**Background**

A university laboratory teaches how jellyfish swim, and shows it to visitors at a thermostatted tank of fresh tap water up to 1 m deep. Robots on a cable drag and look wrong. The laboratory needs an untethered soft robotic jellyfish: a pulsing bell with trailing tentacles that carries its own supply. Students handle it and reach into the tank while it swims.

**Goals**

- It rises while it pulses and sinks while it rests, over a band of depth at least 15 cm high, and climbs at 1 mm/s or more.
- It pulses at least twice a second.
- It runs 3 hours on a charge while pulsing about 40% of the time.
- It starts and stops on command from outside the tank, even from the floor at 1 m.
- Tentacles have at least 65 mm of free length.
- Parts that wear out can be changed without opening the sealed electronics.

**Constraints**

- Bell at most 120 mm across; body at most 55 mm high without tentacles, to fit the carrying case.
- Mass at most 150 g.
- IP68, for continuous use at 1 m.
- No turning or pinching parts within reach of fingers.
- After a stop, no part holds more than 60 V for longer than 0.5 s. If commands cease, it stops by itself within 1 minute.
- It charges without being opened, from the laboratory's 5 V leads. These end in an XT30 socket, which takes two 2 mm pins, 5 mm apart and 4.5 mm long.
- Ten are built a year, by hand. Parts and outside work should cost at most €600 a robot, and all tooling together at most €1,500.

The designer's answer:

**What has to balance**

A body that hovers weighs what it displaces, so the 150 g limit is also a limit of about 150 cm³. A sealed bell of the size I want for the paddles is too big for that. With a radius of 53 mm, its upper 28 mm alone hold 2/3 × π × 53² × 28 = 165 cm³. I therefore flood the bell and keep only a pod dry. Soft pulsing gives thrust of a fraction of a millinewton, so trim and trapped air matter more than strength. One 4 mm bubble lifts 34 mg, which may equal the whole thrust.

**Moving the paddles without a shaft**

A small gearmotor has torque to spare, but it brings a shaft seal at 1 m and links that can pinch. I choose a dielectric elastomer muscle: two stretched acrylic films with carbon grease between them as the live electrode. The tank water is the other electrode, so the outer faces need no coating.

The films are bonded under a silicone ring, 54 mm outside, 44 mm inside and 6.5 mm high. They pull its lower edge inward, the ring rolls, and six paddles droop. Voltage slackens the films and the paddles rise. Nothing but film joins ring and hub, because spokes would stop the roll. The ring is both hinge and return spring.

Each film is 0.17 mm thick, so 10 kV gives 59 kV/mm. With a permittivity of 4.5 and 85% of the window active, the field takes 0.117 MPa off the films' pull. For one paddle's sixth of the ring that is 0.117 × 0.34 × 22 × 2.66 × π/3 = 2.4 N mm, where 2.66 mm is the lever once the ring has rolled. The ring's own stiffness is about 17.6 N mm a radian for each sixth, which would allow 8 degrees. The films' stiffness leaves an estimated 5, from 15 degrees of droop to 10. Water drag on a blade needs only hundredths of a newton millimetre, so elasticity sets the stroke. Films half as thick would work at 5 kV but give half the force, and doubling the layers adds electrodes and borders to seal. I accept 10 kV.

The paddles are 0.5 mm PET, stuck under lobes of the ring by the film's own tack. Their tips reach a radius of 45 mm. The down stroke must be quicker than the up stroke, or the two cancel. The voltage ramps up over 0.24 s; then 72 megohms across about 585 pF empty it with a time constant of 0.042 s.

**Keeping 10 kV away from the water**

The grease stops at least 5 mm from rim and holes, except in one lane that runs out to a short seventh lobe. There a tinned copper strip enters between the films. The lane's outer end is dusted with talc and stays an open pocket, so the laser cuts the muscle free without meeting foil or grease. The strip, already soldered to its lead, slides in afterwards. A silicone lump 13 mm across is then cast round strip, joint and lead.

The return path is water, ballast stud, brass bush, high-voltage board. That board carries a transformer to 3.3 kV and a three-stage multiplier, all potted in silicone. The lead leaves the potting through a 12 kV plug and socket in the pod's wall.

**A dry pod under a wet bell**

The pod cup's body is 50 mm across, under a float cap of 80 mm that fills the crown of the bell. Both have undercuts, with posts in the cup and ribs in the cap, and a single injection mould would use up the tooling money. At ten a year I print them in clear resin. A 50 x 2 O-ring in a groove 1.6 mm deep is squeezed 20%. At 1 m the water presses the cap shut with 0.0098 × π/4 × 52² = 21 N, so six M2 screws only have to hold the squeeze.

The control board sits on three posts above the potting, with a pin header rising into it. A change of cell would lay the board bare, so both its faces carry 0.1 mm of brushed silicone, the upper one once the board is screwed down. Only the mouth of the cell's socket stays clear, and underneath the holes where the header's pins enter. The upper coat runs on over the 0.5 mm gap between board and cup, which seals these holes in. The cell, of 400 mAh, is taped inside the cap, high up, while steel hangs at the bottom. I estimate the centre of buoyancy more than 4 mm above the centre of mass, so the robot rights itself.

Air must find its way out. Six windows open the clear underside, the pod's floor rises outward at 10 degrees and the cap's base at 18, and four gutters lead to an 8 mm vent.

For the remote, 2.4 GHz dies within some 25 cm of water. At 433 MHz I estimate a loss of 18 dB a metre, which leaves about 15 dB in hand at the floor.

**Trim**

A buoyancy actuator would need a depth sensor and another seal, so the trim is fixed. An M4 stud clamps stainless washers of 0.5 mm and shims of 0.1 mm against the end of the bush. In water a washer weighs 0.65 g, and the thread takes a stack 2.5 mm thicker or thinner, or 3.2 g each way. The cell and the board's coat weigh 1.95 g more than a 300 mAh cell and a bare board. Taken off the washers, that would leave only 1.3 g to lighten by, so it comes off the steel weight in the hub, which is 14.7 mm across. The last shim is snipped until the robot is 9 mg heavy at its working depth, with the pod warm from beating.

**Soft parts, assembly and service**

The bell is cast silicone, 1 mm thick, because silicone swells with warmth four times as much as water. Its grooved lip stretches over the flange of the vacuum-formed PETG underside. The eight tentacles are ribbons laser-cut from 0.5 mm silicone sheet, set in waves and glued under the lip.

I fit bush, inserts, high-voltage board, pins and socket into the cup and pour the potting. The control board, its upper coat, the cell and the cap follow. The muscle is built flat, with its films held stretched: films and grease, then hub and frame cured on, then one laser cut. Clamp ring, strip, seal, weight and paddles follow, and it is proved at 10 kV by itself. Underside and muscle slide over the bush, the lead is plugged in, and washers, stud, bell and ribbons finish the robot.

To change a muscle, I peel off the bell, pull the plug, take out the stud and draw the muscle off the bush. The pod stays shut. To change the cell, I take the muscle off too, undo the cap's six screws, unplug the cell and peel it off its tape. The new one gets fresh tape and a fresh O-ring.

**Check against the brief**

- Rise and sink over 15 cm: missed at my lowest thrust, else to be tested. I estimate 0.18 to 0.35 mN of thrust at 10 kV, or 18 to 35 mg. Lift falls by about 0.6 mg a centimetre, so the robot is 3 to 15 mg heavy over a 20 cm band. A rest cools the pod, though, and at the foot of 15 cm the robot is then 9 + 4.5 + 9 = 22.5 mg heavy. Larger paddles, sized by test, must lift the least thrust to 22.5 + 2.6 for 0.1 K + 1.7 for the climb = 27 mg, though they come closer to the tentacles.
- Climb of 1 mm/s: missed at my lowest thrust after a rest, else to be tested. I expect 2 to 4 at the working depth. At the foot of the band only 3 mg of thrust may be left; if 35 mg give 4.5 mm/s, that gives 4.5 × √(3/35) = 1.3, a thin margin that needs a warm pod.
- Two pulses a second: met by the drive's timing, at three.
- 3 hours: to be tested, since the drain is an estimate. 0.4 Ah × 3.7 V / 0.37 W = 4.0 hours with a new cell, and 3.2 once it has faded to 80%, when it is due for a change. A 300 mAh cell would give 3.0 hours new, with nothing in reserve for ageing.
- Command from 1 m: to be tested for the signal. A start can't lift the robot off that floor, though: trimmed at half depth, it is 9 + 50 × 0.6 = 39 mg heavy there, against 35 mg of thrust at best. The trim depth must move nearer the floor, or the laboratory agree to lift the robot by hand, which I have yet to ask.
- Tentacles: met; the shortest has 76 mm free.
- Wearing parts: met. Muscle, bell and ribbons change with the pod shut. The cell ages too and can only be changed with the cap off, but potting and coat keep the electronics sealed, so the cap opens only on the cell; each change then needs a fresh leak test.
- Size: met, 106 mm across and 47.4 mm high.
- Mass: met, about 126 g.
- IP68: to be tested.
- No turning or pinching parts: met; the paddles only rock, and 2.4 N mm at 23 mm from the hinge is 0.1 N at a tip.
- Hands in the tank: not shown to be safe. A punctured film would put 0.5 × 585 pF × (10 kV)² = 29 mJ into the water. The share that a hand could take, and a cut-off for this fault, must be worked out before release.
- Under 60 V in 0.5 s: met; 0.042 × ln(10,000/60) = 0.21 s.
- Stop without commands: met, after 30 s.
- Charging: met, by two fixed 2 mm pins, 5 mm apart and 4.5 mm proud, that a diode keeps dead in the water.
- Cost: not costed. Parts and outside work must be priced against €600 a robot, and all tooling against €1,500, before release. Printed pod parts, laser-cut flat parts, cast silicone and stock connectors serve it.

The narrow trim is the price of a fixed ballast. Lift changes by about 26 mg a kelvin, so the tank must hold its temperature within 0.1 K. Whether its thermostat can is an open question to the laboratory. A 30 s burst warms the pod by about 9 mg of lift and delays the sinking. Clinging bubbles must be flushed out after each flooding. Well below its band the robot is too heavy to climb, and above it, it floats up. It can't steer, and the muscle is a wearing part.

**Too weak from cold**

The larger paddles aren't in the model that follows yet. Tests have to find the size that gives at least 27 mg, and show that the blades still clear the tentacles. Until then they hold up its release.

design.py (build123d, millimetres) builds the pieces and their assembly, and ends with product, the parts list, where each made piece names the folder of its shop programs. Its other words: bodies: what moves as one, the first standing still; joins: how the copies of a body hold; joints: a tree, each at 0 in the pose drawn; holds_by: the pair that keeps a setting, or hand, or load; flexible: thin and springy; cables: drawn only; order: each copy with the way it comes from, and how far; show: about six seconds of the product at work; stands: false if it is held, hung or bolted down; flexes: a piece that bends as the hinge; in_place: wound, tied or threaded where it sits; yearly: how many are made in a year; spec: the ratings, loads, sizes and flows of such a product; drives: what moves each axis; balances: it walks, flies, swims or balances. Part 1 of 2:

FILE: design.py
"""Untethered soft robotic jellyfish.

A flooded silicone bell covers a sealed pod with the cell and the high-voltage supply. Under the pod, a silicone
ring with six clear paddles hangs on two prestretched elastomer films. These pull its lower edge inward and roll the
paddles down; voltage between their grease electrode and the water slackens them, and the paddles rise.
"""
import math

from build123d import *


# Heights named _Z are measured from the underside of the rim.
RIM_Z = 63.8  # of the rim over the lowest ribbon tip
POD_TURN = 40  # of pod, frame and muscle about the bell's axis

# Clear underside
PAN_D, PAN_ROOF_Z, PAN_T = 90, 6.5, 0.5
PAN_MOUTH_R, PAN_ROOF_R = 41, 40
PAN_KNEE, PAN_HEEL = 2, 0.5  # inside radii at the roof and at the flange
# Six windows open the roof from inside the ring to the knee, so that no air lies under it. They also pass the lead with its plug,
# and a driver for the cap's screws
WINDOW_FROM, WINDOW_TO, WINDOW_CORNER, SPOKE_W = 18, 39, 3, 6

# Bell, 40 Shore A
BELL_R, BELL_TOP_Z, BELL_WAIST_Z = 53, 37, 9
BELL_LIP_R, BELL_MOUTH_R = 46, 41.5
BELL_WALL = 1  # thin, since silicone swells with warmth four times as much as water
BEAD_R, BEAD_H, BEAD_EDGE = 43, 1.5, 1  # a bead over the pan's flange makes the lip a groove
# The robot goes into the water edge first, which floods the ring, and is then stood upright: the air rises through the windows,
# along the sloping undersides of pod and cap, and through the cap's gutters to the vent. A syringe at the vent flushes out bubbles that cling.
VENT_D = 8

# Ribbons are limp in use; the waves that they hang in are set over forms
RIBBON_W, RIBBON_T, RIBBON_CORNER = 7, 0.5, 1.5
RIBBON_R, RIBBON_LAP = 44, 4  # the middle and the length of the tab that is glued under the lip
RIBBON_FIRST = 76
# Length, swivel of the tab, then for each wave the straight run before it, its skew, its angle and its inside radius
RIBBONS = {
    "A": (80, 5, [(7, -18, -52, 9), (4, 29, -35, 16), (3, 3, -69, 29)]),
    "B": (90, 15, [(5, 3, -99, 3), (4, -35, 61, 6), (11, 55, 42, 17), (11, -53, -14, 7)]),
    "C": (105, -60, [(5, -16, -19, 9), (7, 53, 144, 6), (10, -15, -100, 10), (6, 48, -45, 20)]),
    "D": (95, 35, [(5, -7, -74, 4), (3, 18, 54, 11), (16, 32, -12, 26), (4, -12, -73, 17), (7, 2, -25, 26)]),
    "E": (90, -45, [(5, -16, -20, 8), (5, 21, 2, 80), (20, -6, -120, 6), (1, -7, -39, 14), (11, -36, 19, 36)]),
    "F": (80, 10, [(4, 0, -48, 4), (3, 24, 60, 10), (14, 6, -19, 25), (3, 31, -52, 11), (4, -13, -11, 70)]),
    "G": (80, 20, [(4, 0, -43, 4), (2, -3, 73, 6), (7, -15, -122, 10), (4, 2, -56, 17)]),
    "H": (80, 40, [(7, -17, -106, 4), (4, 28, -48, 29), (28, 0, 5, 43)]),
}
RIBBON_SWAY = 12

# Frame and paddles. Nothing but the films joins ring and hub, so the ring rolls alike all round.
PADDLES, PADDLE_FIRST = 6, 30
RING_ID, RING_OD, RING_EDGE = 44, 54, 1
RING_DRAFT = 0.1  # of its outer wall
RING_H, FRAME_MODULUS = 6.5, 3  # MPa, 55 Shore A; a softer ring would warp under the films' pull
FRAME_Z = -1  # leaves 1 over the ring, for water to come in and air to go out
RING_W, RING_R, ROLL_Z = (RING_OD - RING_ID) / 2, (RING_ID + RING_OD) / 4, FRAME_Z + RING_H / 2
DROOP_MOST = 17  # of the paddles, which lie level as the frame is moulded
LOBE_W, LOBE_R, LOBE_ROOT_H, LOBE_TIP_H = 8, 33, 3, 1
LOBE_STIFFENING = 1.2  # of the ring by its lobes
PADDLE_T, PADDLE_TIP_R, PADDLE_SPAN, PADDLE_CORNER = 0.5, 45, 55, 1.5
PADDLE_ROOT_R, PADDLE_HEEL_R = 25, 33.5  # ends of the stalk, which sticks to the films under a lobe

# Muscle: a unit with frame, hub, paddles and lead, which is proved at 10 kV by itself and changed as a whole.
FILM_T = 0.17  # 1.5 thick before it is stretched 3 x 3
FILM_STRESS, FILM_MODULUS, BEAT_MODULUS, PERMITTIVITY = 0.19, 0.3, 1.6, 4.5  # MPa; the films are stiffer in a beat than when settled
ACTIVE = 0.85  # the share of the window that is greased and free to spread
GREASE_T, BORDER = 0.05, 5  # the grease keeps so far from every edge and hole that the water reaches
MUSCLE_Z = FRAME_Z - 2 * FILM_T - GREASE_T

# A lane runs between the films from the electrode to the end of a seventh, short lobe, where no film works. It is greased to LANE_R
# and dusted with talc from there on, so it stays an open pocket. The laser frees the muscle while the pocket is empty; the feed strip,
# soldered to its lead on the bench, is slid in afterwards
FEED_ANGLE, FEED_LOBE_R = 180, 29
LANE_W, LANE_R = 2, 26.5
STRIP_W, STRIP_FROM, JOINT_R = 1.5, 24.5, 30  # the centres of its round ends
# The seal, 20 Shore A, buries lobe, strip and joint. It climbs the ring's wall to 5.7 above the strip and ends at the ring's bore, off the
# working film. Along its bonds the water is 7 from the strip upward and inward, and over 5 sideways; so wide, it is a plain round lump
SEAL_D, SEAL_H, SEAL_ROUND = 13, 6, 4
SEAL_R, SEAL_RISE = (RING_ID + SEAL_D) / 2, FRAME_Z + RING_H - RING_EDGE - MUSCLE_Z
LEAD_D, LEAD_BEND = 1.3, 4  # 18 kV wire, FEP under a silicone coat that the seal bonds to
LEAD_LOOP_R = 5  # of its slack inside the bell

# Hub, 20 Shore A. Its tongue and the clamp ring's lug hold the stretched films round the pins' holes, from both sides.
HUB_D, HUB_H, TONGUE_LAND = 18, PAN_ROOF_Z - FRAME_Z, 2
HUB_BORE = 5.5  # grips the bush, so that the muscle stays on while the stud is out
HUB_SQUEEZE, HUB_GRIP = 0.3, 0.5  # of the pad under the weight, which clamps the films, and of the wall round it

# Ballast, which is also the return electrode. The stud draws the washers up against the bush's end.
THREAD_D, THREAD_PITCH, THREAD_HOLE = 4, 0.7, 4.5
CLAMP_D, CLAMP_T = 18, 1
# Flooded, the robot displaces 125.7 cm3 or 125.5 g of water, and with five washers and five shims it weighs as much; its centre of
# buoyancy is more than 4 above its centre of mass. Under water a washer weighs 0.65 g and a shim 0.13 g. The thread takes a stack 2.5 thicker
# or thinner, which is 3.2 g each way, and five spare washers are cut.
# The trim is fixed. It is set before each session, at half depth and with the pod warm from beating: the last shim is snipped until the
# robot is 9 mg heavy, half its least thrust. Lift rises by 26 mg a kelvin, so a thermostat holds the tank within 0.1 K.
WASHER_D, WASHERS, WASHER_T, SHIMS, SHIM_T = 16, 5, 0.5, 5, 0.1
WEIGHT_D, WEIGHT_H = 14.7, 6.5  # in the hub; it makes up for the weight of cell and coat, so the washers keep their range
STUD_D, STUD_H, STUD_FOOT_D, STUD_FOOT_H, STUD_EDGE = 7.5, 5, 8.5, 1.5, 0.3
STUD_THREAD_L, RELIEF_D, RELIEF_L, STUD_TIP, SLOT_W, SLOT_DEPTH = 9.5, 2.9, 1.5, 0.5, 1, 1
BUSH_Z = MUSCLE_Z - CLAMP_T
SHIM_Z = BUSH_Z - WASHER_T - SHIMS * SHIM_T  # the shims lie between the top washer and the others
STUD_Z = SHIM_Z - (WASHERS - 1) * WASHER_T

# Charging pins, for an XT30 socket (2 mm pins, 5 apart), which stops on the clamp ring's lug.
# A diode keeps them dead in the water and safe against a reversed lead.
PIN_D, PIN_PITCH, PIN_PROUD, PIN_X, PIN_Y = 2, 5, 4.5, -12.5, 2
PIN_HOLE, PIN_HEAD_D, PIN_HEAD_H, PIN_TIP = 2.2, 3, 0.8, 0.4
PINS_AT, PIN_Z = [(PIN_X, PIN_Y), (PIN_X, PIN_Y + PIN_PITCH)], BUSH_Z - PIN_PROUD

# Pod, all of it
POD_Z = PAN_ROOF_Z + PAN_T
POD_D, POD_H, POD_WALL, POD_FLOOR = 50, 10, 1.5, 2
POD_BORE = POD_D - 2 * POD_WALL
FLOOR_SLOPE = 10  # degrees, at which the floor rises over the pan's windows and sheds air
KEY_Z, KEY_H, KEY_DEPTH = 15, 1.5, 0.5  # a vee round the bore, which the potting keys into
FLANGE_D, FLANGE_T, EAR_D = 57, 3, 7.5
SEAT_D, SEAT_H = 13, 1.5  # under the high-voltage board
POSTS, POST_D, POST_R, POST_FIRST, POST_FOOT_D = 3, 6, 20, 90, 9
ORING_ID, ORING_CORD, GROOVE_W, GROOVE_DEPTH = 50, 2, 2.6, 1.6  # O-ring 50 x 2 of 50 Shore A, squeezed 20%
CAP_D, CAP_BORE, CAP_WALL, CAP_BASE, CAP_BOSS_D = 80, 49, 1, 1.2, 6
CAP_SLOPE = 18  # degrees, at which the base rises from the flange: it sheds air, and sets the lift that the ballast has to meet
# Ribs and a ring wall on the bore prop the dome, so that the pod loses only about 0.6 mg of lift for each cm of depth
DRAIN_W = 4  # gaps in the ring wall, which let the resin out
GUTTERS, GUTTER_W, GUTTER_DEPTH = 4, 5, 1.5  # the crown lies on the cap between them
LUG_W, LUG_R = 3, 23.4  # the cap's lug enters a notch in the cup's collar, so it shuts one way only
FIT, LEAD_IN = 0.2, 0.4
CAP_SCREWS, CAP_SCREW_R, CAP_SCREW_L, BOARD_SCREW_L = 6, 29.5, 6, 5
SCREW_D, SCREW_HOLE = 2, 2.4  # M2
INSERT_D, INSERT_L, INSERT_HOLE, INSERT_DEPTH = 3, 4, 3.2, 5  # set in epoxy, since resin doesn't melt
CAP_Z = POD_Z + POD_H
BUSH_D, BUSH_AF, BUSH_PIN_D, BUSH_PIN_L, BUSH_EDGE = 6, 8, 1.5, 2.5, 0.3
BUSH_DRILL, BUSH_DRILL_DEPTH, BUSH_TAP_DEPTH, BUSH_HOLE = 3.3, 11, 9.5, 6.2  # it is filled with water before the stud goes in
BUSH_L = POD_Z + POD_FLOOR - BUSH_Z

# Boards, in the pod's own x and y
BOARD_D, HV_T, CONTROL_T, BOARD_HOLE = 46, 1.2, 0.8, 2.2
HV_Z, POTTING_Z, CONTROL_Z = POD_Z + POD_FLOOR + SEAT_H, 19.2, 19.7  # the potting covers the transformer by 1
HV_TOP_Z = HV_Z + HV_T
NOTCH_W = POST_D + 2 * FIT  # round each post
POUR_D, POURS_AT = 2.5, [(14, -15), (-14, -15), (-8.5, -4), (17.5, 3)]  # let the potting under the board and the air out
TRANSFORMER, TRANSFORMER_AT = (14, 13, 6.5), (5, 9.5)
PIN_RAIL_H, CORE, WINDING, WINDING_EDGE = 1.5, (11, 13, 5), (8, 9), 1  # the transformer's
RUNGS, RUNG_FIRST_X, RUNG_PITCH, RUNG_Y, COLUMN = 6, 10, 3.8, -12.2, 5.6  # the multiplier's ladder
DIODE, CAPACITOR = (5.4, 2.9, 2.4), (4.7, 3.4, 2.5)  # SMA and 1812
GUARD, GUARD_AT = (4, 2, 1.4), (-17, 8.5, 270)  # the charging pins' diode, SOD-123
OUTLET_AT, OUTLET_D, OUTLET_L = (-16, -4.5), 3.5, 10  # the lead's socket: its inner end, in a bay of the board
OUTLET_TAIL_D, OUTLET_TAIL_L, BAY_EDGE = 0.6, 2, 0.5
LEAD_NOSE_D, LEAD_NOSE_L, LEAD_GRIP_L, LEAD_TIGHT = 2.4, 7, 6, 0.04  # the lead's plug, whose silicone nose seals in the socket
OUTLET_Z = HV_TOP_Z + OUTLET_TAIL_D / 2
LINK_AT, LINK_WAYS, LINK_PITCH = (-9, 13), (3, 2), 2.54  # a pin header rises through the control board into its socket
LINK_PIN, LINK_HOLE, LINK_TAIL, LINK_POST, HEADER_H, LINK_SOCKET_H = 0.64, 1, 2.3, 12, 2.5, 3.7
PLUG_PITCH, SOCKET_BACK, SOCKET_MOUTH, SOCKET_H = 1.5, 2, 4, 3.7  # JST ZH
PLUG_H, PLUG_IN, PLUG_OUT, WIRE_D = 2.2, 3.5, 1.5, 0.7
SOCKET_OVER, NOSE_OVER, GRIP_OVER = 4.5, 2, 3  # widths over the outer contacts
NOSE_TIGHT = 0.04  # a ZH plug holds by friction
CELL_WAYS, CELL_SOCKET_AT, CELL_WIRES_Y, CELL_LOOP_R = 3, (7, 0), -4, 4
CELL, CELL_Z, TAPE = (32, 25, 6), 25.6, (24, 16, 0.5)  # 602530 pouch with its protection board
CELL_EDGE = 1.5
RIB_T, RIB_PITCH, CLEAT_L, CLEAT_DROP = 1, 12, 4, 3  # the cell's cradle

STANDING, HANGING = (Align.CENTER, Align.CENTER, Align.MIN), (Align.CENTER, Align.CENTER, Align.MAX)


def bell_section(inset):
    """Half the section of the bell's skin, inset from its outside and closed on the axis: two quarter ellipses."""
    top, side, quarter = BELL_TOP_Z - inset, BELL_R - inset, [1, math.sqrt(0.5), 1]
    with BuildSketch() as section:
        with BuildLine():
            Bezier((0, top), (side, top), (side, BELL_WAIST_Z), weights=quarter)
            Bezier((side, BELL_WAIST_Z), (side, inset), (BELL_LIP_R, inset), weights=quarter)
            Polyline((BELL_LIP_R, inset), (0, inset), (0, top))
        make_face()
    return section.sketch


def crown(inset, base_z):
    """The solid inside the bell's skin, inset from it, with z = 0 at base_z."""
    with BuildPart() as dome:
        with BuildSketch(Plane.XZ):
            with Locations((0, -base_z)):
                add(bell_section(inset))
        revolve(axis=Axis.Z)
    return dome.part


def bell_wall():
    """The wall's section, from the vent round to the lip, with the groove for the pan's flange."""
    with BuildSketch() as hollow:
        add(bell_section(BELL_WALL))
        with Locations((BEAD_R, 0)):
            Rectangle(BELL_R, BELL_WALL + PAN_T + BEAD_H, align=Align.MIN, mode=Mode.SUBTRACT)
        fillet(hollow.vertices().sort_by_distance((BEAD_R, BELL_WALL + PAN_T + BEAD_H))[0], BEAD_EDGE)
        with Locations((0, BELL_WALL)):
            Rectangle(PAN_D / 2, PAN_T, align=Align.MIN)
        Rectangle(BELL_MOUTH_R, BELL_WAIST_Z, align=Align.MIN)
        Rectangle(VENT_D / 2, BELL_TOP_Z, align=Align.MIN)
    with BuildSketch() as wall:
        add(bell_section(0))
        add(hollow.sketch, mode=Mode.SUBTRACT)
    return wall.sketch


def make_bell():
    with BuildPart() as bell:
        with BuildSketch(Plane.XZ):
            add(bell_wall())
        revolve(axis=Axis.Z)
    return bell.part


def pan_section(lift, reach, below):
    """Half the section under the underside's face, lifted by lift, out to reach and down to below."""
    out = lift * math.tan(math.atan2(PAN_ROOF_Z - BELL_WALL, PAN_MOUTH_R - PAN_ROOF_R) / 2)
    with BuildSketch() as section:
        Polygon((0, -below), (reach, -below), (reach, BELL_WALL + lift), (PAN_MOUTH_R + out, BELL_WALL + lift), (PAN_ROOF_R + out, PAN_ROOF_Z + lift), (0, PAN_ROOF_Z + lift), align=None)
        knee, heel = section.vertices().filter_by_position(Axis.X, PAN_ROOF_R - 1, PAN_MOUTH_R + 1).sort_by(Axis.X)
        fillet(knee, PAN_KNEE + lift)
        fillet(section.vertices().sort_by_distance(heel)[0], PAN_HEEL + PAN_T - lift)
    return section.sketch


def passages(bore=BUSH_HOLE, pin_hole=PIN_HOLE):
    """The holes for bush and charging pins, which pass through every layer under the pod."""
    with BuildSketch() as holes:
        Circle(bore / 2)
        with Locations(*PINS_AT):
            Circle(pin_hole / 2)
    return holes.sketch


def window():
    """The opening between two spokes, on the pan's +x side."""
    with BuildSketch() as opening:
        Circle(WINDOW_TO)
        Circle(WINDOW_FROM, mode=Mode.SUBTRACT)
        with PolarLocations(0, CAP_SCREWS, 180 / CAP_SCREWS):
            Rectangle(PAN_D, SPOKE_W, align=(Align.MIN, Align.CENTER), mode=Mode.SUBTRACT)
    with BuildSketch() as rounded:
        add(opening.faces().sort_by(Axis.X)[0], rotation=180)
        fillet(rounded.vertices(), WINDOW_CORNER)
    return rounded.sketch


def make_underside():
    with BuildPart() as pan:
        with BuildSketch(Plane.XZ):
            add(pan_section(PAN_T, PAN_D / 2, PAN_T))
            add(pan_section(0, PAN_D, PAN_ROOF_Z), mode=Mode.SUBTRACT)
        revolve(axis=Axis.Z)
        with BuildSketch():
            add(passages())
            with PolarLocations(0, CAP_SCREWS):
                add(window())
        extrude(amount=POD_Z, mode=Mode.SUBTRACT)
    return pan.part


def wave_run(skew, angle, radius):
    """Length of ribbon that one wave takes up."""
    return math.radians(abs(angle)) * (radius + RIBBON_T / 2) / math.cos(math.radians(skew))


def ribbon(name):
    """A strip with a round-cornered tab: flat runs, and between them waves that are lofted round skew axes."""
    length, _, waves = RIBBONS[name]
    half, here, lean_here, stretches = RIBBON_W / 2, Pos(0, 0, -RIBBON_T / 2), 0, []
    tail = length - sum(straight + wave_run(*wave) for straight, *wave in waves)
    with BuildPart() as strip:
        for straight, skew, angle, radius in [*waves, (tail, 0, 0, 0)]:
            lean = half * math.tan(math.radians(skew))
            with BuildSketch(Plane(here * Pos(0, 0, -RIBBON_T / 2))) as run:
                Polygon((lean_here, -half), (straight + lean, -half), (straight - lean, half), (-lean_here, half), align=None)
                if not stretches:
                    fillet(run.vertices().group_by(Axis.X)[0], RIBBON_CORNER)
            stretches += extrude(amount=RIBBON_T, mode=Mode.PRIVATE).solids()
            if angle:
                slide, centre = -wave_run(skew, angle, radius) * math.sin(math.radians(skew)), math.copysign(radius + RIBBON_T / 2, angle)
                start = here * Pos(straight, 0, 0) * Rot(0, 0, skew)
                sections = [start * Pos(0, slide * k / 10, centre) * Rot(0, -angle * k / 10, 0) * Pos(0, 0, -centre) for k in range(11)]
                with BuildSketch(*(Plane(place * Plane.YZ.location) for place in sections)):
                    Rectangle(2 * math.hypot(half, lean), RIBBON_T)
                stretches += loft(mode=Mode.PRIVATE).solids()
                here, lean_here = sections[-1] * Rot(0, 0, -skew), lean
        add(stretches[0].fuse(*stretches[1:], glue=True))
    return strip.part


def make_ribbon_a():
    return ribbon("A")


def make_ribbon_b():
    return ribbon("B")


def make_ribbon_c():
    return ribbon("C")


def make_ribbon_d():
    return ribbon("D")


def make_ribbon_e():
    return ribbon("E")


def make_ribbon_f():
    return ribbon("F")


def make_ribbon_g():
    return ribbon("G")


def make_ribbon_h():
    return ribbon("H")


def muscle_outline():
    """The rim of frame and films, with a lobe for each paddle and a short one for the feed."""
    with BuildSketch() as outline:
        Circle(RING_OD / 2)
        with PolarLocations(RING_R, PADDLES, PADDLE_FIRST):
            Rectangle(LOBE_R - RING_R, LOBE_W, align=(Align.MIN, Align.CENTER))
        with PolarLocations(RING_R, 1, FEED_ANGLE):
            Rectangle(FEED_LOBE_R - RING_R, LOBE_W, align=(Align.MIN, Align.CENTER))
        fillet(outline.vertices(), RING_EDGE)
    return outline.sketch


def make_frame():
    with BuildPart() as frame:
        extrude(muscle_outline(), amount=RING_H)
        with BuildSketch(Plane.XZ) as section:
            Polygon((RING_ID / 2, 0), (LOBE_R + RING_EDGE, 0), (LOBE_R + RING_EDGE, LOBE_TIP_H), (RING_OD / 2, LOBE_ROOT_H),
                    (RING_OD / 2 - RING_DRAFT, RING_H), (RING_ID / 2, RING_H), align=None)
            fillet(section.vertices().group_by(Axis.Y)[-1], RING_EDGE)
        revolve(axis=Axis.Z, mode=Mode.INTERSECT)
    return frame.part


def island(d, land):
    """A disc round the bush, with a tongue that leaves so much land round the pins' holes."""
    with BuildSketch() as outline:
        Polygon((0, 0), *reversed(PINS_AT), align=None)
        offset(amount=PIN_HOLE / 2 + land)
        Circle(d / 2)
        fillet([corner for corner in outline.vertices() if corner.X < 0 and math.isclose(math.hypot(corner.X, corner.Y), d / 2, abs_tol=0.001)], RING_EDGE)
    return outline.sketch


def make_hub():
    with BuildPart() as hub:
        with BuildSketch():
            add(island(HUB_D, TONGUE_LAND))
            add(passages(HUB_BORE), mode=Mode.SUBTRACT)
        extrude(amount=HUB_H)
        with Locations((0, 0, HUB_H)):
            Hole((WEIGHT_D - HUB_GRIP) / 2, WEIGHT_H - HUB_SQUEEZE)
    return hub.part


def make_hub_weight():
    with BuildPart() as weight:
        with BuildSketch():
            Circle(WEIGHT_D / 2)
            Circle(BUSH_HOLE / 2, mode=Mode.SUBTRACT)
        extrude(amount=WEIGHT_H)
        chamfer(weight.edges().filter_by(GeomType.CIRCLE), STUD_EDGE)
    return weight.part


def make_paddle():
    """A fan on a stalk, round the bell's axis."""
    heel, stalk = PADDLE_HEEL_R * math.tan(math.radians(PADDLE_SPAN / 2)), LOBE_W / 2
    with BuildPart() as paddle:
        with BuildSketch() as blade:
            with BuildLine():
                tip = CenterArc((0, 0), PADDLE_TIP_R, -PADDLE_SPAN / 2, PADDLE_SPAN)
                Polyline(tip @ 1, (PADDLE_HEEL_R, heel), (PADDLE_HEEL_R, stalk), (PADDLE_ROOT_R, stalk),
                         (PADDLE_ROOT_R, -stalk), (PADDLE_HEEL_R, -stalk), (PADDLE_HEEL_R, -heel), tip @ 0)
            make_face()
            fillet(blade.vertices(), PADDLE_CORNER)
        extrude(amount=PADDLE_T)
    return paddle.part


def make_film():
    """Upper and lower film are cut together."""
    with BuildPart() as film:
        with BuildSketch():
            add(muscle_outline())
            add(passages(), mode=Mode.SUBTRACT)
        extrude(amount=FILM_T)
    return film.part


def strip_outline():
    """The feed strip from above, on the ring's +x side."""
    with BuildSketch() as outline:
        with Locations(((STRIP_FROM + JOINT_R) / 2, 0)):
            SlotCenterToCenter(JOINT_R - STRIP_FROM, STRIP_W)
    return outline.sketch


def make_feed_strip():
    with BuildPart() as strip:
        extrude(strip_outline(), amount=GREASE_T)
    return strip.part


def make_electrode():
    with BuildPart() as grease:
        with BuildSketch():
            Circle(RING_OD / 2 - BORDER)
            with PolarLocations(0, 1, FEED_ANGLE):
                RectangleRounded(LANE_R, LANE_W, STRIP_W / 2, align=(Align.MIN, Align.CENTER))
                add(strip_outline(), mode=Mode.SUBTRACT)
            add(island(HUB_D, BORDER), mode=Mode.SUBTRACT)
        extrude(amount=GREASE_T)
    return grease.part


def seal_inserts():
    """What the seal is cast round, with z = 0 under the muscle and the feed on the +x side: films, ring, strip, and the lead with its U-turn."""
    with BuildPart() as inserts:
        with BuildSketch():
            add(muscle_outline(), rotation=-FEED_ANGLE)
        extrude(amount=FRAME_Z - MUSCLE_Z)
        with Locations(Pos(0, 0, FRAME_Z - MUSCLE_Z) * Rot(0, 0, -FEED_ANGLE)):
            add(make_frame())
            Cylinder(RING_R, RING_H, align=STANDING)
        with Locations((0, 0, FILM_T)):
            add(make_feed_strip())
        with BuildSketch() as lead:
            with Locations((JOINT_R, 0)):
                Circle(LEAD_D / 2)
        revolve(axis=Axis((0, LEAD_BEND, 0), (1, 0, 0)), revolution_arc=180)
        extrude(lead.sketch, amount=FILM_T)
    return inserts.part


def make_lead_seal():
    with BuildPart() as seal:
        with Locations((SEAL_R, 0, -SEAL_H)):
            Cylinder(SEAL_D / 2, SEAL_H + SEAL_RISE, align=STANDING)
        fillet(seal.edges().sort_by(Axis.Z)[0], SEAL_ROUND)
        fillet(seal.edges().sort_by(Axis.Z)[-1], RING_EDGE)
        add(seal_inserts(), mode=Mode.SUBTRACT)
    return seal.part


def washer(d, hole, t):
    with BuildPart() as ring:
        with BuildSketch():
            Circle(d / 2)
            Circle(hole / 2, mode=Mode.SUBTRACT)
        extrude(amount=t)
    return ring.part


def make_clamp_ring():
    with BuildPart() as ring:
        with BuildSketch():
            add(island(CLAMP_D, TONGUE_LAND))
            add(passages(pin_hole=PIN_HOLE + FIT), mode=Mode.SUBTRACT)
        extrude(amount=CLAMP_T)
    return ring.part


def make_trim_washer():
    return washer(WASHER_D, THREAD_HOLE, WASHER_T)


def make_trim_shim():
    return washer(WASHER_D, THREAD_HOLE, SHIM_T)


def make_ballast_stud():
    with BuildPart() as stud:
        with BuildSketch(Plane.XZ) as section:
            with Locations((0, -STUD_H)):
                Rectangle(STUD_D / 2, STUD_H, align=Align.MIN)
                Rectangle(STUD_FOOT_D / 2, STUD_FOOT_H, align=Align.MIN)
            Rectangle(THREAD_D / 2, STUD_THREAD_L, align=Align.MIN)
            with Locations((RELIEF_D / 2, 0)):
                Rectangle(THREAD_D, RELIEF_L, align=Align.MIN, mode=Mode.SUBTRACT)
            chamfer(section.vertices().group_by(Axis.Y)[-1].sort_by(Axis.X)[-1], STUD_TIP)
            chamfer(section.vertices().group_by(Axis.X)[-1], STUD_EDGE)
        revolve(axis=Axis.Z)
        with Locations((0, 0, -STUD_H)):
            Box(2 * STUD_FOOT_D, SLOT_W, 2 * SLOT_DEPTH, mode=Mode.SUBTRACT)  # for the screwdriver
    return stud.part


def make_ground_bush():
    with BuildPart() as bush:
        with BuildSketch():
            Circle(BUSH_D / 2)
        extrude(amount=BUSH_L)
        chamfer(bush.edges().sort_by(Axis.Z)[0], BUSH_EDGE)
        with BuildSketch(Plane.XY.offset(BUSH_L)):
            RegularPolygon(BUSH_AF / 2, 6, major_radius=False)
        extrude(amount=SEAT_H)
        with BuildSketch(Plane.XY.offset(BUSH_L + SEAT_H)):
            Circle(BUSH_PIN_D / 2)
        extrude(amount=BUSH_PIN_L)
        chamfer(bush.edges().sort_by(Axis.Z)[-1], BUSH_EDGE)
        with BuildSketch(Plane.XZ):
            Polygon((0, 0), (THREAD_D / 2, 0), (THREAD_D / 2, BUSH_TAP_DEPTH), (BUSH_DRILL / 2, BUSH_TAP_DEPTH), (BUSH_DRILL / 2, BUSH_DRILL_DEPTH),
                    (0, BUSH_DRILL_DEPTH + 0.3 * BUSH_DRILL), align=None)
        revolve(axis=Axis.Z, mode=Mode.SUBTRACT)
    return bush.part


def make_charging_pin():
    """Its head seats on the high-voltage board."""
    with BuildPart() as pin:
        Cylinder(PIN_D / 2, HV_TOP_Z - PIN_Z, align=HANGING)
        Cylinder(PIN_HEAD_D / 2, PIN_HEAD_H, align=STANDING)
        tip, *_, top = pin.edges().sort_by(Axis.Z)
        chamfer([tip, top], PIN_TIP)
    return pin.part


def posts(d):
    """Outline of the three posts in the pod, each run out to the wall."""
    with BuildSketch() as outline:
        with PolarLocations(POST_R, POSTS, POST_FIRST):
            Circle(d / 2)
            Rectangle(POD_D / 2 - POST_R, d, align=(Align.MIN, Align.CENTER))
        Circle((POD_D - POD_WALL) / 2, mode=Mode.INTERSECT)
    return outline.sketch


def potting_key():
    """The vee round the pod's bore; the posts break it, so the potting can neither lift nor turn."""
    with BuildPart() as key:
        with BuildSketch(Plane.XZ):
            with Locations((POD_BORE / 2, KEY_Z)):
                Polygon((0, -KEY_H / 2), (KEY_DEPTH, 0), (0, KEY_H / 2), align=None)
        revolve(axis=Axis.Z)
        extrude(posts(POST_D), amount=POTTING_Z, mode=Mode.SUBTRACT)
    return key.part


def slope(inner, outer, angle):
    """A ring of wedge section, which rises outward from z = 0."""
    with BuildPart() as wedge:
        with BuildSketch(Plane.XZ):
            Polygon((inner, 0), (outer, 0), (outer, (outer - inner) * math.tan(math.radians(angle))), align=None)
        revolve(axis=Axis.Z)
    return wedge.part


OUTLET = Pos(*OUTLET_AT, OUTLET_Z) * Rot(0, -90, 0)  # z runs out through the pod's wall


def make_pod_cup():
    with BuildPart() as cup:
        with BuildSketch():
            Circle(POD_D / 2)
        extrude(amount=POD_H)
        with BuildSketch(Plane.XY.offset(POD_H)):
            Circle(FLANGE_D / 2)
            with PolarLocations(CAP_SCREW_R, CAP_SCREWS):
                Circle(EAR_D / 2)
        extrude(amount=-FLANGE_T)
        with BuildSketch(Plane.XY.offset(POD_H)):  # the collar pilots the cap and dams the potting
            Circle(CAP_BORE / 2 - FIT)
        extrude(amount=CONTROL_Z - CAP_Z)
        with Locations((0, 0, CONTROL_Z - POD_Z)):
            Hole(POD_BORE / 2, CONTROL_Z - POD_Z - POD_FLOOR)
        with Locations((0, 0, POD_FLOOR)):
            add(slope(WINDOW_FROM, POD_BORE / 2, FLOOR_SLOPE))
        with Locations((0, 0, POD_H)):
            with PolarLocations(CAP_SCREW_R, CAP_SCREWS):
                Hole(SCREW_HOLE / 2, FLANGE_T)
        with BuildSketch(Plane.XY.offset(POD_H)):
            Circle((ORING_ID + ORING_CORD + GROOVE_W) / 2)
            Circle((ORING_ID + ORING_CORD - GROOVE_W) / 2, mode=Mode.SUBTRACT)
        extrude(amount=-GROOVE_DEPTH, mode=Mode.SUBTRACT)
        with BuildSketch(Plane.XY.offset(POD_FLOOR)):
            add(posts(POST_FOOT_D))
            Circle(SEAT_D / 2)
            RegularPolygon(BUSH_AF / 2 + FIT / 2, 6, major_radius=False, mode=Mode.SUBTRACT)
        extrude(amount=SEAT_H)
        extrude(posts(POST_D), amount=CONTROL_Z - POD_Z)
        add(slope(WINDOW_FROM, POD_D, FLOOR_SLOPE), mode=Mode.SUBTRACT)
        with BuildSketch(Plane.XY.offset(POD_H)):
            with PolarLocations(LUG_R - FIT, 1, POST_FIRST):
                Rectangle(POD_WALL, LUG_W + 2 * FIT, align=(Align.MIN, Align.CENTER))
        extrude(amount=CONTROL_Z - CAP_Z, mode=Mode.SUBTRACT)
        extrude(passages(), amount=POD_FLOOR, mode=Mode.SUBTRACT)
        with Locations((0, 0, -POD_Z)):
            add(potting_key(), mode=Mode.SUBTRACT)
            with Locations(OUTLET):
                Cylinder((OUTLET_D + FIT) / 2, OUTLET_L, align=STANDING, mode=Mode.SUBTRACT)
        with Locations((0, 0, CONTROL_Z - POD_Z)):
            with PolarLocations(POST_R, POSTS, POST_FIRST):
                Cylinder(INSERT_HOLE / 2, INSERT_DEPTH, align=HANGING, mode=Mode.SUBTRACT)
    return cup.part


CAP_H = BELL_TOP_Z - CAP_Z


def cap_body(inset):
    """The solid inside the cap's skin, inset from it: it fits the crown, and its gutters meet under the vent."""
    with BuildPart() as gutters:
        with BuildSketch():
            Circle(VENT_D / 2 + inset)
            with PolarLocations(0, GUTTERS):
                Rectangle(CAP_D, GUTTER_W + 2 * inset, align=(Align.MIN, Align.CENTER))
        extrude(amount=CAP_H)
        add(crown(BELL_WALL + GUTTER_DEPTH + inset, CAP_Z), mode=Mode.SUBTRACT)
    with BuildPart() as body:
        Cylinder(CAP_D / 2 - inset, CAP_H, align=STANDING)
        add(crown(BELL_WALL + inset, CAP_Z), mode=Mode.INTERSECT)
        add(gutters.part, mode=Mode.SUBTRACT)
        with Locations((0, 0, inset)):
            add(slope(FLANGE_D / 2, CAP_D, CAP_SLOPE), mode=Mode.SUBTRACT)
    return body.part


def make_float_cap():
    pad_z, pocket = CELL_Z + CELL[2] + TAPE[2] - CAP_Z, [side + 2 * FIT for side in CELL[:2]]
    with BuildSketch() as ribs:
        with GridLocations(RIB_PITCH, 0, 2, 1):
            Rectangle(RIB_T, CAP_D)
        with GridLocations(0, RIB_PITCH, 1, 2):
            Rectangle(CAP_D, RIB_T)
        Circle((CAP_BORE + CAP_WALL) / 2, mode=Mode.INTERSECT)
    with BuildPart() as hollow:
        add(cap_body(CAP_WALL))
        with BuildSketch():  # the base
            Circle(CAP_D / 2)
            Circle(CAP_BORE / 2, mode=Mode.SUBTRACT)
        extrude(amount=CAP_BASE, mode=Mode.SUBTRACT)
        with BuildSketch():  # ring wall and screw bosses
            Circle(CAP_BORE / 2 + CAP_WALL)
            Circle(CAP_BORE / 2, mode=Mode.SUBTRACT)
            with PolarLocations(CAP_BORE / 2, CAP_SCREWS, 180 / CAP_SCREWS):
                Rectangle(DRAIN_W, DRAIN_W, mode=Mode.SUBTRACT)
            with PolarLocations(CAP_SCREW_R, CAP_SCREWS):
                Circle(CAP_BOSS_D / 2)
        extrude(amount=CAP_H, mode=Mode.SUBTRACT)
        with BuildSketch(Plane.XY.offset(pad_z)):  # a flat pad takes the whole of the cell's tape, and four ribs run from it to the ring wall
            Rectangle(*TAPE[:2])
            add(ribs.sketch)
        extrude(amount=CAP_H, mode=Mode.SUBTRACT)
        with BuildSketch(Plane.XY.offset(pad_z - CLEAT_DROP)):  # beside the cell the ribs are deeper, and their cleats locate its sides and ends
            add(ribs.sketch)
            with GridLocations(RIB_PITCH, pocket[1] + RIB_T, 2, 2):
                Rectangle(CLEAT_L, RIB_T)
            with GridLocations(pocket[0] + RIB_T, RIB_PITCH, 2, 2):
                Rectangle(RIB_T, CLEAT_L)
            Rectangle(*pocket, mode=Mode.SUBTRACT)
        extrude(amount=CAP_H, mode=Mode.SUBTRACT)
    with BuildPart() as lug:
        Box(LUG_W, LUG_W, CAP_BASE, align=(Align.MIN, Align.CENTER, Align.MIN))
        chamfer(lug.edges().group_by(Axis.Z)[0], LEAD_IN)
    with BuildPart() as cap:
        add(cap_body(0))
        add(hollow.part, mode=Mode.SUBTRACT)
        Cone(CAP_BORE / 2 + LEAD_IN, CAP_BORE / 2, LEAD_IN, align=STANDING, mode=Mode.SUBTRACT)
        with PolarLocations(LUG_R, 1, POST_FIRST):
            add(lug.part)
        with PolarLocations(CAP_SCREW_R, CAP_SCREWS):  # the bosses reach down through the slope to the cup's ears
            Cylinder(CAP_BOSS_D / 2, CAP_BASE + CAP_WALL, align=STANDING)
            Cylinder(INSERT_HOLE / 2, INSERT_DEPTH, align=STANDING, mode=Mode.SUBTRACT)
    return cap.part


LINK_GRID = GridLocations(LINK_PITCH, LINK_PITCH, *LINK_WAYS).local_locations
LINK_BODY = [count * LINK_PITCH for count in LINK_WAYS]
LINK_PADS = [(LINK_AT[0] + place.position.X, LINK_AT[1] - place.position.Y) for place in LINK_GRID]
DIODES_AT = [(RUNG_FIRST_X - k * RUNG_PITCH, RUNG_Y, 90 if k % 2 else 270) for k in range(RUNGS)]
CAPACITORS_AT = [(x + RUNG_PITCH / 2, y + (-COLUMN if k % 2 else COLUMN), 0) if k else (x, y + COLUMN + 2, 90) for k, (x, y, _) in enumerate(DIODES_AT)]
BUSH_PAD_HOLE = BUSH_PIN_D + FIT


def make_hv_board():
    with BuildPart() as board:
        with BuildSketch():
            Circle(BOARD_D / 2)
            add(posts(NOTCH_W), mode=Mode.SUBTRACT)
            with Locations((OUTLET_AT[0], OUTLET_AT[1] + OUTLET_D / 2 + BAY_EDGE)):  # the socket's bay runs into a post's notch
                RectangleRounded(OUTLET_L, 2 * (OUTLET_D + BAY_EDGE), BAY_EDGE, align=Align.MAX, mode=Mode.SUBTRACT)
            Circle(BUSH_PAD_HOLE / 2, mode=Mode.SUBTRACT)
            for d, places in ((PIN_HOLE, PINS_AT), (LINK_HOLE, LINK_PADS), (POUR_D, POURS_AT)):
                with Locations(*places):
                    Circle(d / 2, mode=Mode.SUBTRACT)
        extrude(amount=HV_T)
    return board.part


def make_control_board():
    with BuildPart() as board:
        with BuildSketch():
            Circle(BOARD_D / 2)
            with PolarLocations(POST_R, POSTS, POST_FIRST):
                Circle(BOARD_HOLE / 2, mode=Mode.SUBTRACT)
            with Locations(*LINK_PADS):
                Circle(LINK_HOLE / 2, mode=Mode.SUBTRACT)
        extrude(amount=CONTROL_T)
    return board.part


def make_transformer():
    """A flat ferrite core round a sectioned bobbin, with a row of pins at each end."""
    length, width, height = TRANSFORMER
    with BuildPart() as transformer:
        Box(length, width, PIN_RAIL_H, align=STANDING)
        Box(*CORE, align=STANDING)
        Box(*WINDING, height, align=STANDING)
        fillet(transformer.edges().filter_by(Axis.X).group_by(Axis.Z)[-1], WINDING_EDGE)
    return transformer.part


def make_potting():
    """What the compound fills round the high-voltage board and its parts."""
    with BuildPart() as potting:
        with BuildSketch(Plane.XY.offset(POD_Z + POD_FLOOR)):
            Circle(POD_BORE / 2)
            add(posts(POST_D), mode=Mode.SUBTRACT)
        extrude(amount=POTTING_Z - POD_Z - POD_FLOOR)
        with Locations((0, 0, POD_Z + POD_FLOOR)):
            add(slope(WINDOW_FROM, POD_D / 2, FLOOR_SLOPE), mode=Mode.SUBTRACT)
        add(potting_key())
        with BuildSketch(Plane.XY.offset(HV_Z)):
            add(posts(POST_FOOT_D))
            Circle(SEAT_D / 2)
        extrude(amount=-SEAT_H, mode=Mode.SUBTRACT)
        with Locations((0, 0, HV_Z)):
            add(make_hv_board(), mode=Mode.SUBTRACT)
            Cylinder(BUSH_PAD_HOLE / 2, BUSH_PIN_L, align=STANDING, mode=Mode.SUBTRACT)
        for part, places in ((make_transformer(), [TRANSFORMER_AT]), (make_link_plug(), [LINK_AT]), (make_charging_pin(), PINS_AT)):
            with Locations(*((x, y, HV_TOP_Z) for x, y in places)):
                add(part, mode=Mode.SUBTRACT)
        for size, places in ((DIODE, DIODES_AT), (CAPACITOR, CAPACITORS_AT), (GUARD, [GUARD_AT])):
            with Locations(*(Pos(x, y, HV_TOP_Z) * Rot(0, 0, angle) for x, y, angle in places)):
                Box(*size, align=STANDING, mode=Mode.SUBTRACT)
        with Locations(OUTLET):
            Cylinder(OUTLET_D / 2, OUTLET_L, align=STANDING, mode=Mode.SUBTRACT)
            Box(OUTLET_TAIL_D, OUTLET_TAIL_D, OUTLET_TAIL_L, align=HANGING, mode=Mode.SUBTRACT)
    return potting.part


def make_lead_socket():
    """A closed tube with a solder tail."""
    with BuildPart() as tube:
        Cylinder(OUTLET_D / 2, OUTLET_L, align=STANDING)
        Box(OUTLET_TAIL_D, OUTLET_TAIL_D, OUTLET_TAIL_L, align=HANGING)
        with Locations((0, 0, OUTLET_L)):
            Hole(LEAD_NOSE_D / 2, LEAD_NOSE_L)
    return tube.part


def make_lead_plug():
    with BuildPart() as plug:
        Cylinder((LEAD_NOSE_D + LEAD_TIGHT) / 2, LEAD_NOSE_L, align=HANGING)
        chamfer(plug.edges().sort_by(Axis.Z)[0], LEAD_IN)
        Cylinder(OUTLET_D / 2, LEAD_GRIP_L, align=STANDING)
    return plug.part


def make_link_plug():
    """A header with long square posts."""
    with BuildPart() as header:
        Box(*LINK_BODY, HEADER_H, align=STANDING)
        with BuildSketch(Plane.XY.offset(-LINK_TAIL)):
            with Locations(*LINK_GRID):
                Rectangle(LINK_PIN, LINK_PIN)
        extrude(amount=LINK_TAIL + LINK_POST)
    return header.part


def make_link_socket():
    """The posts enter it from below."""
    with BuildPart() as socket:
        with BuildSketch():
            Rectangle(*LINK_BODY)
            with Locations(*LINK_GRID):
                Rectangle(LINK_PIN, LINK_PIN, mode=Mode.SUBTRACT)
        extrude(amount=LINK_SOCKET_H)
    return socket.part


CELL_SPAN = (CELL_WAYS - 1) * PLUG_PITCH


def make_cell_socket():
    """A JST ZH side-entry socket, its mouth toward -y."""
    with BuildPart() as shroud:
        with Locations((0, -SOCKET_MOUTH, 0)):
            Box(CELL_SPAN + SOCKET_OVER, SOCKET_BACK + SOCKET_MOUTH, SOCKET_H, align=(Align.CENTER, Align.MIN, Align.MIN))
        with Locations((0, -SOCKET_MOUTH, SOCKET_H / 2)):
            Box(CELL_SPAN + NOSE_OVER, PLUG_IN, PLUG_H, align=(Align.CENTER, Align.MIN, Align.CENTER), mode=Mode.SUBTRACT)
    return shroud.part


def make_cell_plug():
    """A JST ZH housing as it sits in its socket."""
    with BuildPart() as housing:
        with Locations((0, -SOCKET_MOUTH, SOCKET_H / 2)):
            Box(CELL_SPAN + NOSE_OVER + NOSE_TIGHT, PLUG_IN, PLUG_H, align=(Align.CENTER, Align.MIN, Align.CENTER))
            Box(CELL_SPAN + GRIP_OVER, PLUG_OUT, PLUG_H, align=(Align.CENTER, Align.MAX, Align.CENTER))
    return housing.part


def make_cell():
    with BuildPart() as cell:
        Box(*CELL, align=STANDING)
        fillet(cell.edges().filter_by(Axis.X), CELL_EDGE)
    return cell.part


def make_cell_tape():
    with BuildPart() as tape:
        Box(*TAPE, align=STANDING)
    return tape.part


def make_o_ring():
    with BuildPart() as ring:
        Torus((ORING_ID + ORING_CORD) / 2, ORING_CORD / 2)
    return ring.part


def screw(length):
    """ISO 7045 M2 pan head."""
    with BuildPart() as pan_head:
        Cylinder(SCREW_D, 0.8 * SCREW_D, align=STANDING)
        fillet(pan_head.edges().sort_by(Axis.Z)[-1], 0.4 * SCREW_D)
        Cylinder(SCREW_D / 2, length, align=HANGING)
        with BuildSketch(Plane.XY.offset(0.8 * SCREW_D)):
            Rectangle(SCREW_D, SCREW_D / 4)
            Rectangle(SCREW_D / 4, SCREW_D)
        extrude(amount=-SCREW_D / 2, mode=Mode.SUBTRACT)
    return pan_head.part


def make_insert():
    with BuildPart() as insert:
        Cylinder(INSERT_D / 2, INSERT_L, align=HANGING)
        Hole(SCREW_D / 2)
    return insert.part


def make_cap_screw():
    return screw(CAP_SCREW_L)


def make_board_screw():
    return screw(BOARD_SCREW_L)

RIM = Pos(0, 0, RIM_Z)
POD = RIM * Rot(0, 0, POD_TURN)
PADDLE_TURNS = [POD * Rot(0, 0, PADDLE_FIRST + k * 360 / PADDLES) for k in range(PADDLES)]
RIBBON_ROOTS = {name: RIM * Rot(0, 0, RIBBON_FIRST + k * 360 / len(RIBBONS)) * Pos(RIBBON_R, 0, 0) * Rot(0, 0, swivel) * Pos(-RIBBON_LAP / 2, 0, 0)
                for k, (name, (_, swivel, _)) in enumerate(RIBBONS.items())}
FEED = POD * Rot(0, 0, FEED_ANGLE)
CELL_SOCKET = POD * Pos(*CELL_SOCKET_AT, CONTROL_Z + CONTROL_T) * Rot(0, 0, 90)

if __name__ == "__main__":
    paddle, trim_washer, trim_shim, pin = make_paddle(), make_trim_washer(), make_trim_shim(), make_charging_pin()
    cap_screw, board_screw, insert = make_cap_screw(), make_board_screw(), make_insert()
    assembly = Compound(children=[
        POD * Pos(0, 0, POD_Z) * make_pod_cup(),  # Pod cup-1
        *[POD * Pos(0, 0, CONTROL_Z) * place * insert for place in PolarLocations(POST_R, POSTS, POST_FIRST)],  # Post insert
        POD * Pos(0, 0, BUSH_Z) * make_ground_bush(),  # Ground bush-1
        *[POD * Pos(x, y, HV_TOP_Z) * pin for x, y in PINS_AT],  # Charging pin
        POD * Pos(0, 0, HV_Z) * make_hv_board(),  # High-voltage board-1
        POD * Pos(*TRANSFORMER_AT, HV_TOP_Z) * make_transformer(),  # Transformer-1
        POD * Pos(*LINK_AT, HV_TOP_Z) * make_link_plug(),  # Link plug-1
        POD * OUTLET * make_lead_socket(),  # Lead socket-1
        POD * make_potting(),  # Potting-1
        POD * Pos(0, 0, CONTROL_Z) * make_control_board(),  # Control board-1
        POD * Pos(*LINK_AT, CONTROL_Z + CONTROL_T) * make_link_socket(),  # Link socket-1
        CELL_SOCKET * make_cell_socket(),  # Cell socket-1
        CELL_SOCKET * make_cell_plug(),  # Cell plug-1
        *[POD * Pos(0, 0, CONTROL_Z + CONTROL_T) * place * board_screw for place in PolarLocations(POST_R, POSTS, POST_FIRST)],  # Board screw
        POD * Pos(0, 0, CAP_Z - GROOVE_DEPTH / 2) * make_o_ring(),  # O-ring-1
        POD * Pos(0, 0, CAP_Z) * make_float_cap(),  # Float cap-1
        *[POD * Pos(0, 0, CAP_Z) * place * Rot(180, 0, 0) * insert for place in PolarLocations(CAP_SCREW_R, CAP_SCREWS)],  # Cap insert
        POD * Pos(0, 0, CELL_Z + CELL[2]) * make_cell_tape(),  # Cell tape-1
        POD * Pos(0, 0, CELL_Z) * make_cell(),  # Cell-1
        *[POD * Pos(0, 0, CAP_Z - FLANGE_T) * place * Rot(180, 0, 0) * cap_screw for place in PolarLocations(CAP_SCREW_R, CAP_SCREWS)],  # Cap screw
        POD * make_underside(),  # Underside-1
        POD * Pos(0, 0, FRAME_Z) * make_frame(),  # Frame-1
        POD * Pos(0, 0, FRAME_Z) * make_hub(),  # Hub-1
        POD * Pos(0, 0, PAN_ROOF_Z - WEIGHT_H) * make_hub_weight(),  # Hub weight-1
        POD * Pos(0, 0, FRAME_Z - FILM_T) * make_film(),  # Upper film-1
        POD * Pos(0, 0, MUSCLE_Z) * make_film(),  # Lower film-1
        POD * Pos(0, 0, MUSCLE_Z + FILM_T) * make_electrode(),  # Electrode-1
        FEED * Pos(0, 0, MUSCLE_Z + FILM_T) * make_feed_strip(),  # Feed strip-1
        FEED * Pos(0, 0, MUSCLE_Z) * make_lead_seal(),  # Lead seal-1
        POD * OUTLET * Pos(0, 0, OUTLET_L) * make_lead_plug(),  # Lead plug-1
        *[turn * Pos(0, 0, MUSCLE_Z - PADDLE_T) * paddle for turn in PADDLE_TURNS],  # Paddle
        POD * Pos(0, 0, BUSH_Z) * make_clamp_ring(),  # Clamp ring-1
        *[POD * Pos(0, 0, z) * trim_washer for z in [BUSH_Z - WASHER_T, *(SHIM_Z - k * WASHER_T for k in range(1, WASHERS))]],  # Trim washer
        *[POD * Pos(0, 0, SHIM_Z + k * SHIM_T) * trim_shim for k in reversed(range(SHIMS))],  # Trim shim
        POD * Pos(0, 0, STUD_Z) * make_ballast_stud(),  # Ballast stud-1
        RIM * make_bell(),  # Bell-1
        RIBBON_ROOTS["A"] * make_ribbon_a(),  # Ribbon A-1
        RIBBON_ROOTS["B"] * make_ribbon_b(),  # Ribbon B-1
        RIBBON_ROOTS["C"] * make_ribbon_c(),  # Ribbon C-1
        RIBBON_ROOTS["D"] * make_ribbon_d(),  # Ribbon D-1
        RIBBON_ROOTS["E"] * make_ribbon_e(),  # Ribbon E-1
        RIBBON_ROOTS["F"] * make_ribbon_f(),  # Ribbon F-1
        RIBBON_ROOTS["G"] * make_ribbon_g(),  # Ribbon G-1
        RIBBON_ROOTS["H"] * make_ribbon_h(),  # Ribbon H-1
    ])


def spot(frame, x, y, z):
    """A point of that frame, in the product's."""
    return [round(v, 3) for v in (frame * Pos(x, y, z)).position]


def way(frame, x, y, z):
    """A direction of that frame, in the product's."""
    return [round(v, 4) for v in ((frame * Pos(x, y, z)).position - frame.position).normalized()]


def wire(d, colour, frame, *points):
    """A wire through (point, direction) pairs of that frame."""
    return {"d": d, "finish": f"{colour} plastic", "through": [["bell", spot(frame, *point), way(frame, *heading)] for point, heading in points]}


UP, DOWN = (0, 0, 1), (0, 0, -1)
ABOVE, BELOW = {"from": UP, "travel": 30}, {"from": DOWN, "travel": 30}


def copies(name, count):
    return [f"{name}-{k + 1}" for k in range(count)]


def high_voltage_lead():
    """From the feed strip round a U-turn that the seal anchors, up beside the seal and through a window, and in a slack loop inside the bell to its plug.
    It stays 1.3 above the seal's underside and 4.3 above the stud's foot, and its 49 of free length take up the ring's roll."""
    x, riser = -JOINT_R, -2 * LEAD_BEND
    far, wide = riser - LEAD_BEND, x - 2 * LEAD_LOOP_R
    back, y = OUTLET_AT[0] - OUTLET_L - LEAD_GRIP_L, OUTLET_AT[1]
    return wire(LEAD_D, "red", POD,
                ((x, 0, MUSCLE_Z + FILM_T), DOWN), ((x, -LEAD_BEND, MUSCLE_Z - LEAD_BEND), (0, -1, 0)), ((x, riser, MUSCLE_Z), UP),
                ((x, riser, OUTLET_Z - LEAD_BEND), UP), ((x, far, OUTLET_Z), (0, -1, 0)),
                ((x - LEAD_LOOP_R, far - LEAD_LOOP_R, OUTLET_Z), (-1, 0, 0)), ((wide, far, OUTLET_Z), (0, 1, 0)),
                ((wide, y - LEAD_BEND, OUTLET_Z), (0, 1, 0)), ((wide + LEAD_BEND, y, OUTLET_Z), (1, 0, 0)), ((back, y, OUTLET_Z), (1, 0, 0)))


def cell_wire(way_number, colour):
    """From the cell's protection board down past its end and under it into the cell plug: long enough to plug in before the cap is shut."""
    across = way_number * PLUG_PITCH - CELL_SPAN / 2
    back, end, start = CELL_SOCKET_AT[0] + SOCKET_MOUTH + PLUG_OUT, -CELL[0] / 2, CELL_WIRES_Y + across
    turn = CELL_LOOP_R + across
    side, high, low = start - 2 * turn, CELL_Z + CELL[2] / 2, CONTROL_Z + CONTROL_T + SOCKET_H / 2
    under = CELL_Z - WIRE_D
    return wire(WIRE_D, colour, POD, ((end, start, high), (-1, 0, 0)), ((end - turn, start - turn, (high + under) / 2), (0, -2 * turn, under - high)), ((end, side, under), (1, 0, 0)),
                ((back, side, under), (1, 0, 0)), ((back + (across - side) / 2, (across + side) / 2, (under + low) / 2), (0, across - side, low - under)),
                ((back, across, low), (-1, 0, 0)))


FILM_ARM = ROLL_Z - (FRAME_Z + MUSCLE_Z) / 2  # the films lie so far below the line that the ring rolls about


def lever(angle):
    """The free films pull at the ring's inner lower corner, which rises as the ring rolls."""
    return FILM_ARM * math.cos(angle) - RING_W / 2 * math.sin(angle)


def shortening(angle):
    """The strain that the free films lose as that corner draws in."""
    return (FILM_ARM * math.sin(angle) - RING_W / 2 * (1 - math.cos(angle))) / ((RING_ID - HUB_D) / 2)


def slackening(kilovolts):
    """MPa that the field takes off the films' pull."""
    return ACTIVE * PERMITTIVITY * 8.85e-6 * (kilovolts / FILM_T) ** 2


def balance(stress):
    """Radians at which the ring's spring meets the free films, at their stress(angle), and the films that are bonded under it."""
    spring, angle = LOBE_STIFFENING * FRAME_MODULUS * RING_W * RING_H ** 3 / 12 / RING_R, 0
    for _ in range(30):
        moment = 2 * FILM_T * (stress(angle) * RING_ID / 2 * lever(angle) + FILM_STRESS * RING_W * FILM_ARM * math.cos(angle))
        angle = (angle + moment / spring) / 2
    return angle


REST = balance(lambda angle: FILM_STRESS - FILM_MODULUS * shortening(angle))


def roll(kilovolts):
    """Degrees of droop in a beat: 15 discharged, 12 at 8 kV and 10 at 10 kV."""
    left = FILM_STRESS - FILM_MODULUS * shortening(REST) - slackening(kilovolts)
    return round(math.degrees(balance(lambda angle: left + BEAT_MODULUS * (shortening(REST) - shortening(angle)))), 1)


def muscle_torque(kilovolts):
    """N m at one paddle, from its sixth of the ring."""
    return round(slackening(kilovolts) * 2 * FILM_T * RING_ID / 2 * lever(REST) * math.tau / PADDLES / 1000, 4)


RISE_S, FALL_S = 0.24, 0.09  # three beats a second
BEATS, BEATS_A_SWAY = 16, 8


def beat(count):
    """The paddles rise slowly as the voltage ramps to 10 kV, and snap down as the bleeder takes it away. The ribbons drift behind."""
    return [{"move": {**{f"paddle {k + 1}": roll(kilovolts) for k in range(PADDLES)},
                      **{f"ribbon {name}": round(RIBBON_SWAY * math.sin(math.tau * (count + done) / BEATS_A_SWAY), 1) for name in RIBBONS}}, "seconds": seconds}
            for kilovolts, seconds, done in ((10, RISE_S, RISE_S / (RISE_S + FALL_S)), (0, FALL_S, 1))]


MILKY, RIBBON_BLUE = "translucent #aebcdf plastic", "translucent #8794ad plastic"

product = {
    "name": "Untethered soft robotic jellyfish",
    "yearly": 10,
    "pieces": {
        "Bell": {"folder": "bell", "material": "silicone", "finish": MILKY},
        "Underside": {"folder": "underside", "material": "PETG", "finish": "clear"},
        **{f"Ribbon {name}": {"folder": f"ribbon_{name.lower()}", "material": "silicone", "finish": RIBBON_BLUE} for name in RIBBONS},
        "Frame": {"folder": "frame", "material": "silicone", "finish": "#c9cddd plastic"},
        "Hub": {"folder": "hub", "material": "silicone", "finish": "#c9cddd plastic"},
        "Paddle": {"folder": "paddle", "material": "PET", "finish": "clear"},
        "Upper film": {"folder": "film", "material": "rubber", "finish": "clear"},  # self-adhesive acrylic elastomer
        "Lower film": {"folder": "film", "material": "rubber", "finish": "clear"},  # self-adhesive acrylic elastomer
        "Electrode": {"bought": "carbon conductive grease", "material": "grease", "finish": "#55585f plastic", "grams": 0.05, "flexible": True},  # a paste that spreads with the films
        "Feed strip": {"folder": "feed_strip", "material": "copper", "finish": "tin"},
        "Lead seal": {"folder": "lead_seal", "material": "silicone", "finish": "#e6e6f0 plastic"},
        "Hub weight": {"folder": "hub_weight", "material": "stainless steel 316"},
        "Clamp ring": {"folder": "clamp_ring", "material": "acrylic", "finish": "clear"},
        "Trim washer": {"folder": "trim_washer", "material": "stainless steel 316"},
        "Trim shim": {"folder": "trim_shim", "material": "stainless steel 316"},
        "Ballast stud": {"folder": "ballast_stud", "material": "stainless steel 316",
                         "threads": [{"male": True, "d": THREAD_D, "pitch": THREAD_PITCH, "from": [0, 0, RELIEF_L], "to": [0, 0, STUD_THREAD_L]}]},
        "Ground bush": {"folder": "ground_bush", "material": "brass C360",
                        "threads": [{"male": False, "d": THREAD_D, "pitch": THREAD_PITCH, "from": [0, 0, 0], "to": [0, 0, BUSH_TAP_DEPTH]}]},
        "Charging pin": {"folder": "charging_pin", "material": "brass C260", "finish": "blackened steel"},
        "Pod cup": {"folder": "pod_cup", "material": "resin", "finish": "clear"},
        "Float cap": {"folder": "float_cap", "material": "resin", "finish": "clear"},
        **{name: {"bought": f"INSERT M{SCREW_D}x{INSERT_L}"} for name in ("Post insert", "Cap insert")},
        "O-ring": {"bought": f"ORING {ORING_ID}x{ORING_CORD}", "material": "rubber EPDM"},
        "Cap screw": {"bought": f"ISO7045 M{SCREW_D}x{CAP_SCREW_L}", "material": "stainless steel 316", "finish": "stainless steel"},
        "Board screw": {"bought": f"ISO7045 M{SCREW_D}x{BOARD_SCREW_L}", "material": "stainless steel 316", "finish": "stainless steel"},
        "High-voltage board": {"folder": "hv_board", "material": "FR4", "finish": "green plastic"},
        "Control board": {"folder": "control_board", "material": "FR4", "finish": "green plastic"},
        "Transformer": {"bought": "flyback transformer, wound to order on an EFD12 core, 13.8 V to 3.3 kV, 2 W", "finish": "yellow plastic", "grams": 3},
        "Potting": {"bought": "clear silicone potting compound, 20 kV/mm", "material": "silicone", "finish": "clear", "grams": 13},
        "Cell": {"bought": "lithium polymer cell 602530, 3.7 V 400 mAh 3C, with protection and thermistor", "finish": "aluminium", "grams": 8.1},
        "Cell tape": {"bought": "double-sided foam tape 24 x 16 x 0.5", "material": "foam", "finish": "white plastic", "grams": 0.1},
        "Lead socket": {"bought": "subminiature high-voltage socket, 12 kV, D3.5 x 10, with solder tail", "finish": "white plastic", "grams": 0.15},
        "Lead plug": {"bought": "subminiature high-voltage plug, 12 kV, with sealing silicone nose, on 18 kV silicone-coated FEP lead", "finish": "red plastic", "grams": 0.25},
        "Link socket": {"bought": "Samtec HLE-103-02 bottom-entry socket, 2 x 3 ways, 2.54 pitch, 4 A", "finish": "black plastic", "grams": 0.2},
        "Link plug": {"bought": "pin header, 2 x 3 ways, 2.54 pitch, 12 high, 3 A", "finish": "black plastic", "grams": 0.4},
        "Cell socket": {"bought": "JST S3B-ZR-SM4A-TF socket, 3 ways, 1 A", "finish": "white plastic", "grams": 0.2},
        "Cell plug": {"bought": "JST ZHR-3 plug, 1 A", "finish": "white plastic", "grams": 0.06},
    },
    "bodies": {
        "bell": ["Pod cup-1"],
        **{f"paddle {k + 1}": [copy] for k, copy in enumerate(copies("Paddle", PADDLES))},
        **{f"ribbon {name}": [f"Ribbon {name}-1"] for name in RIBBONS},
    },
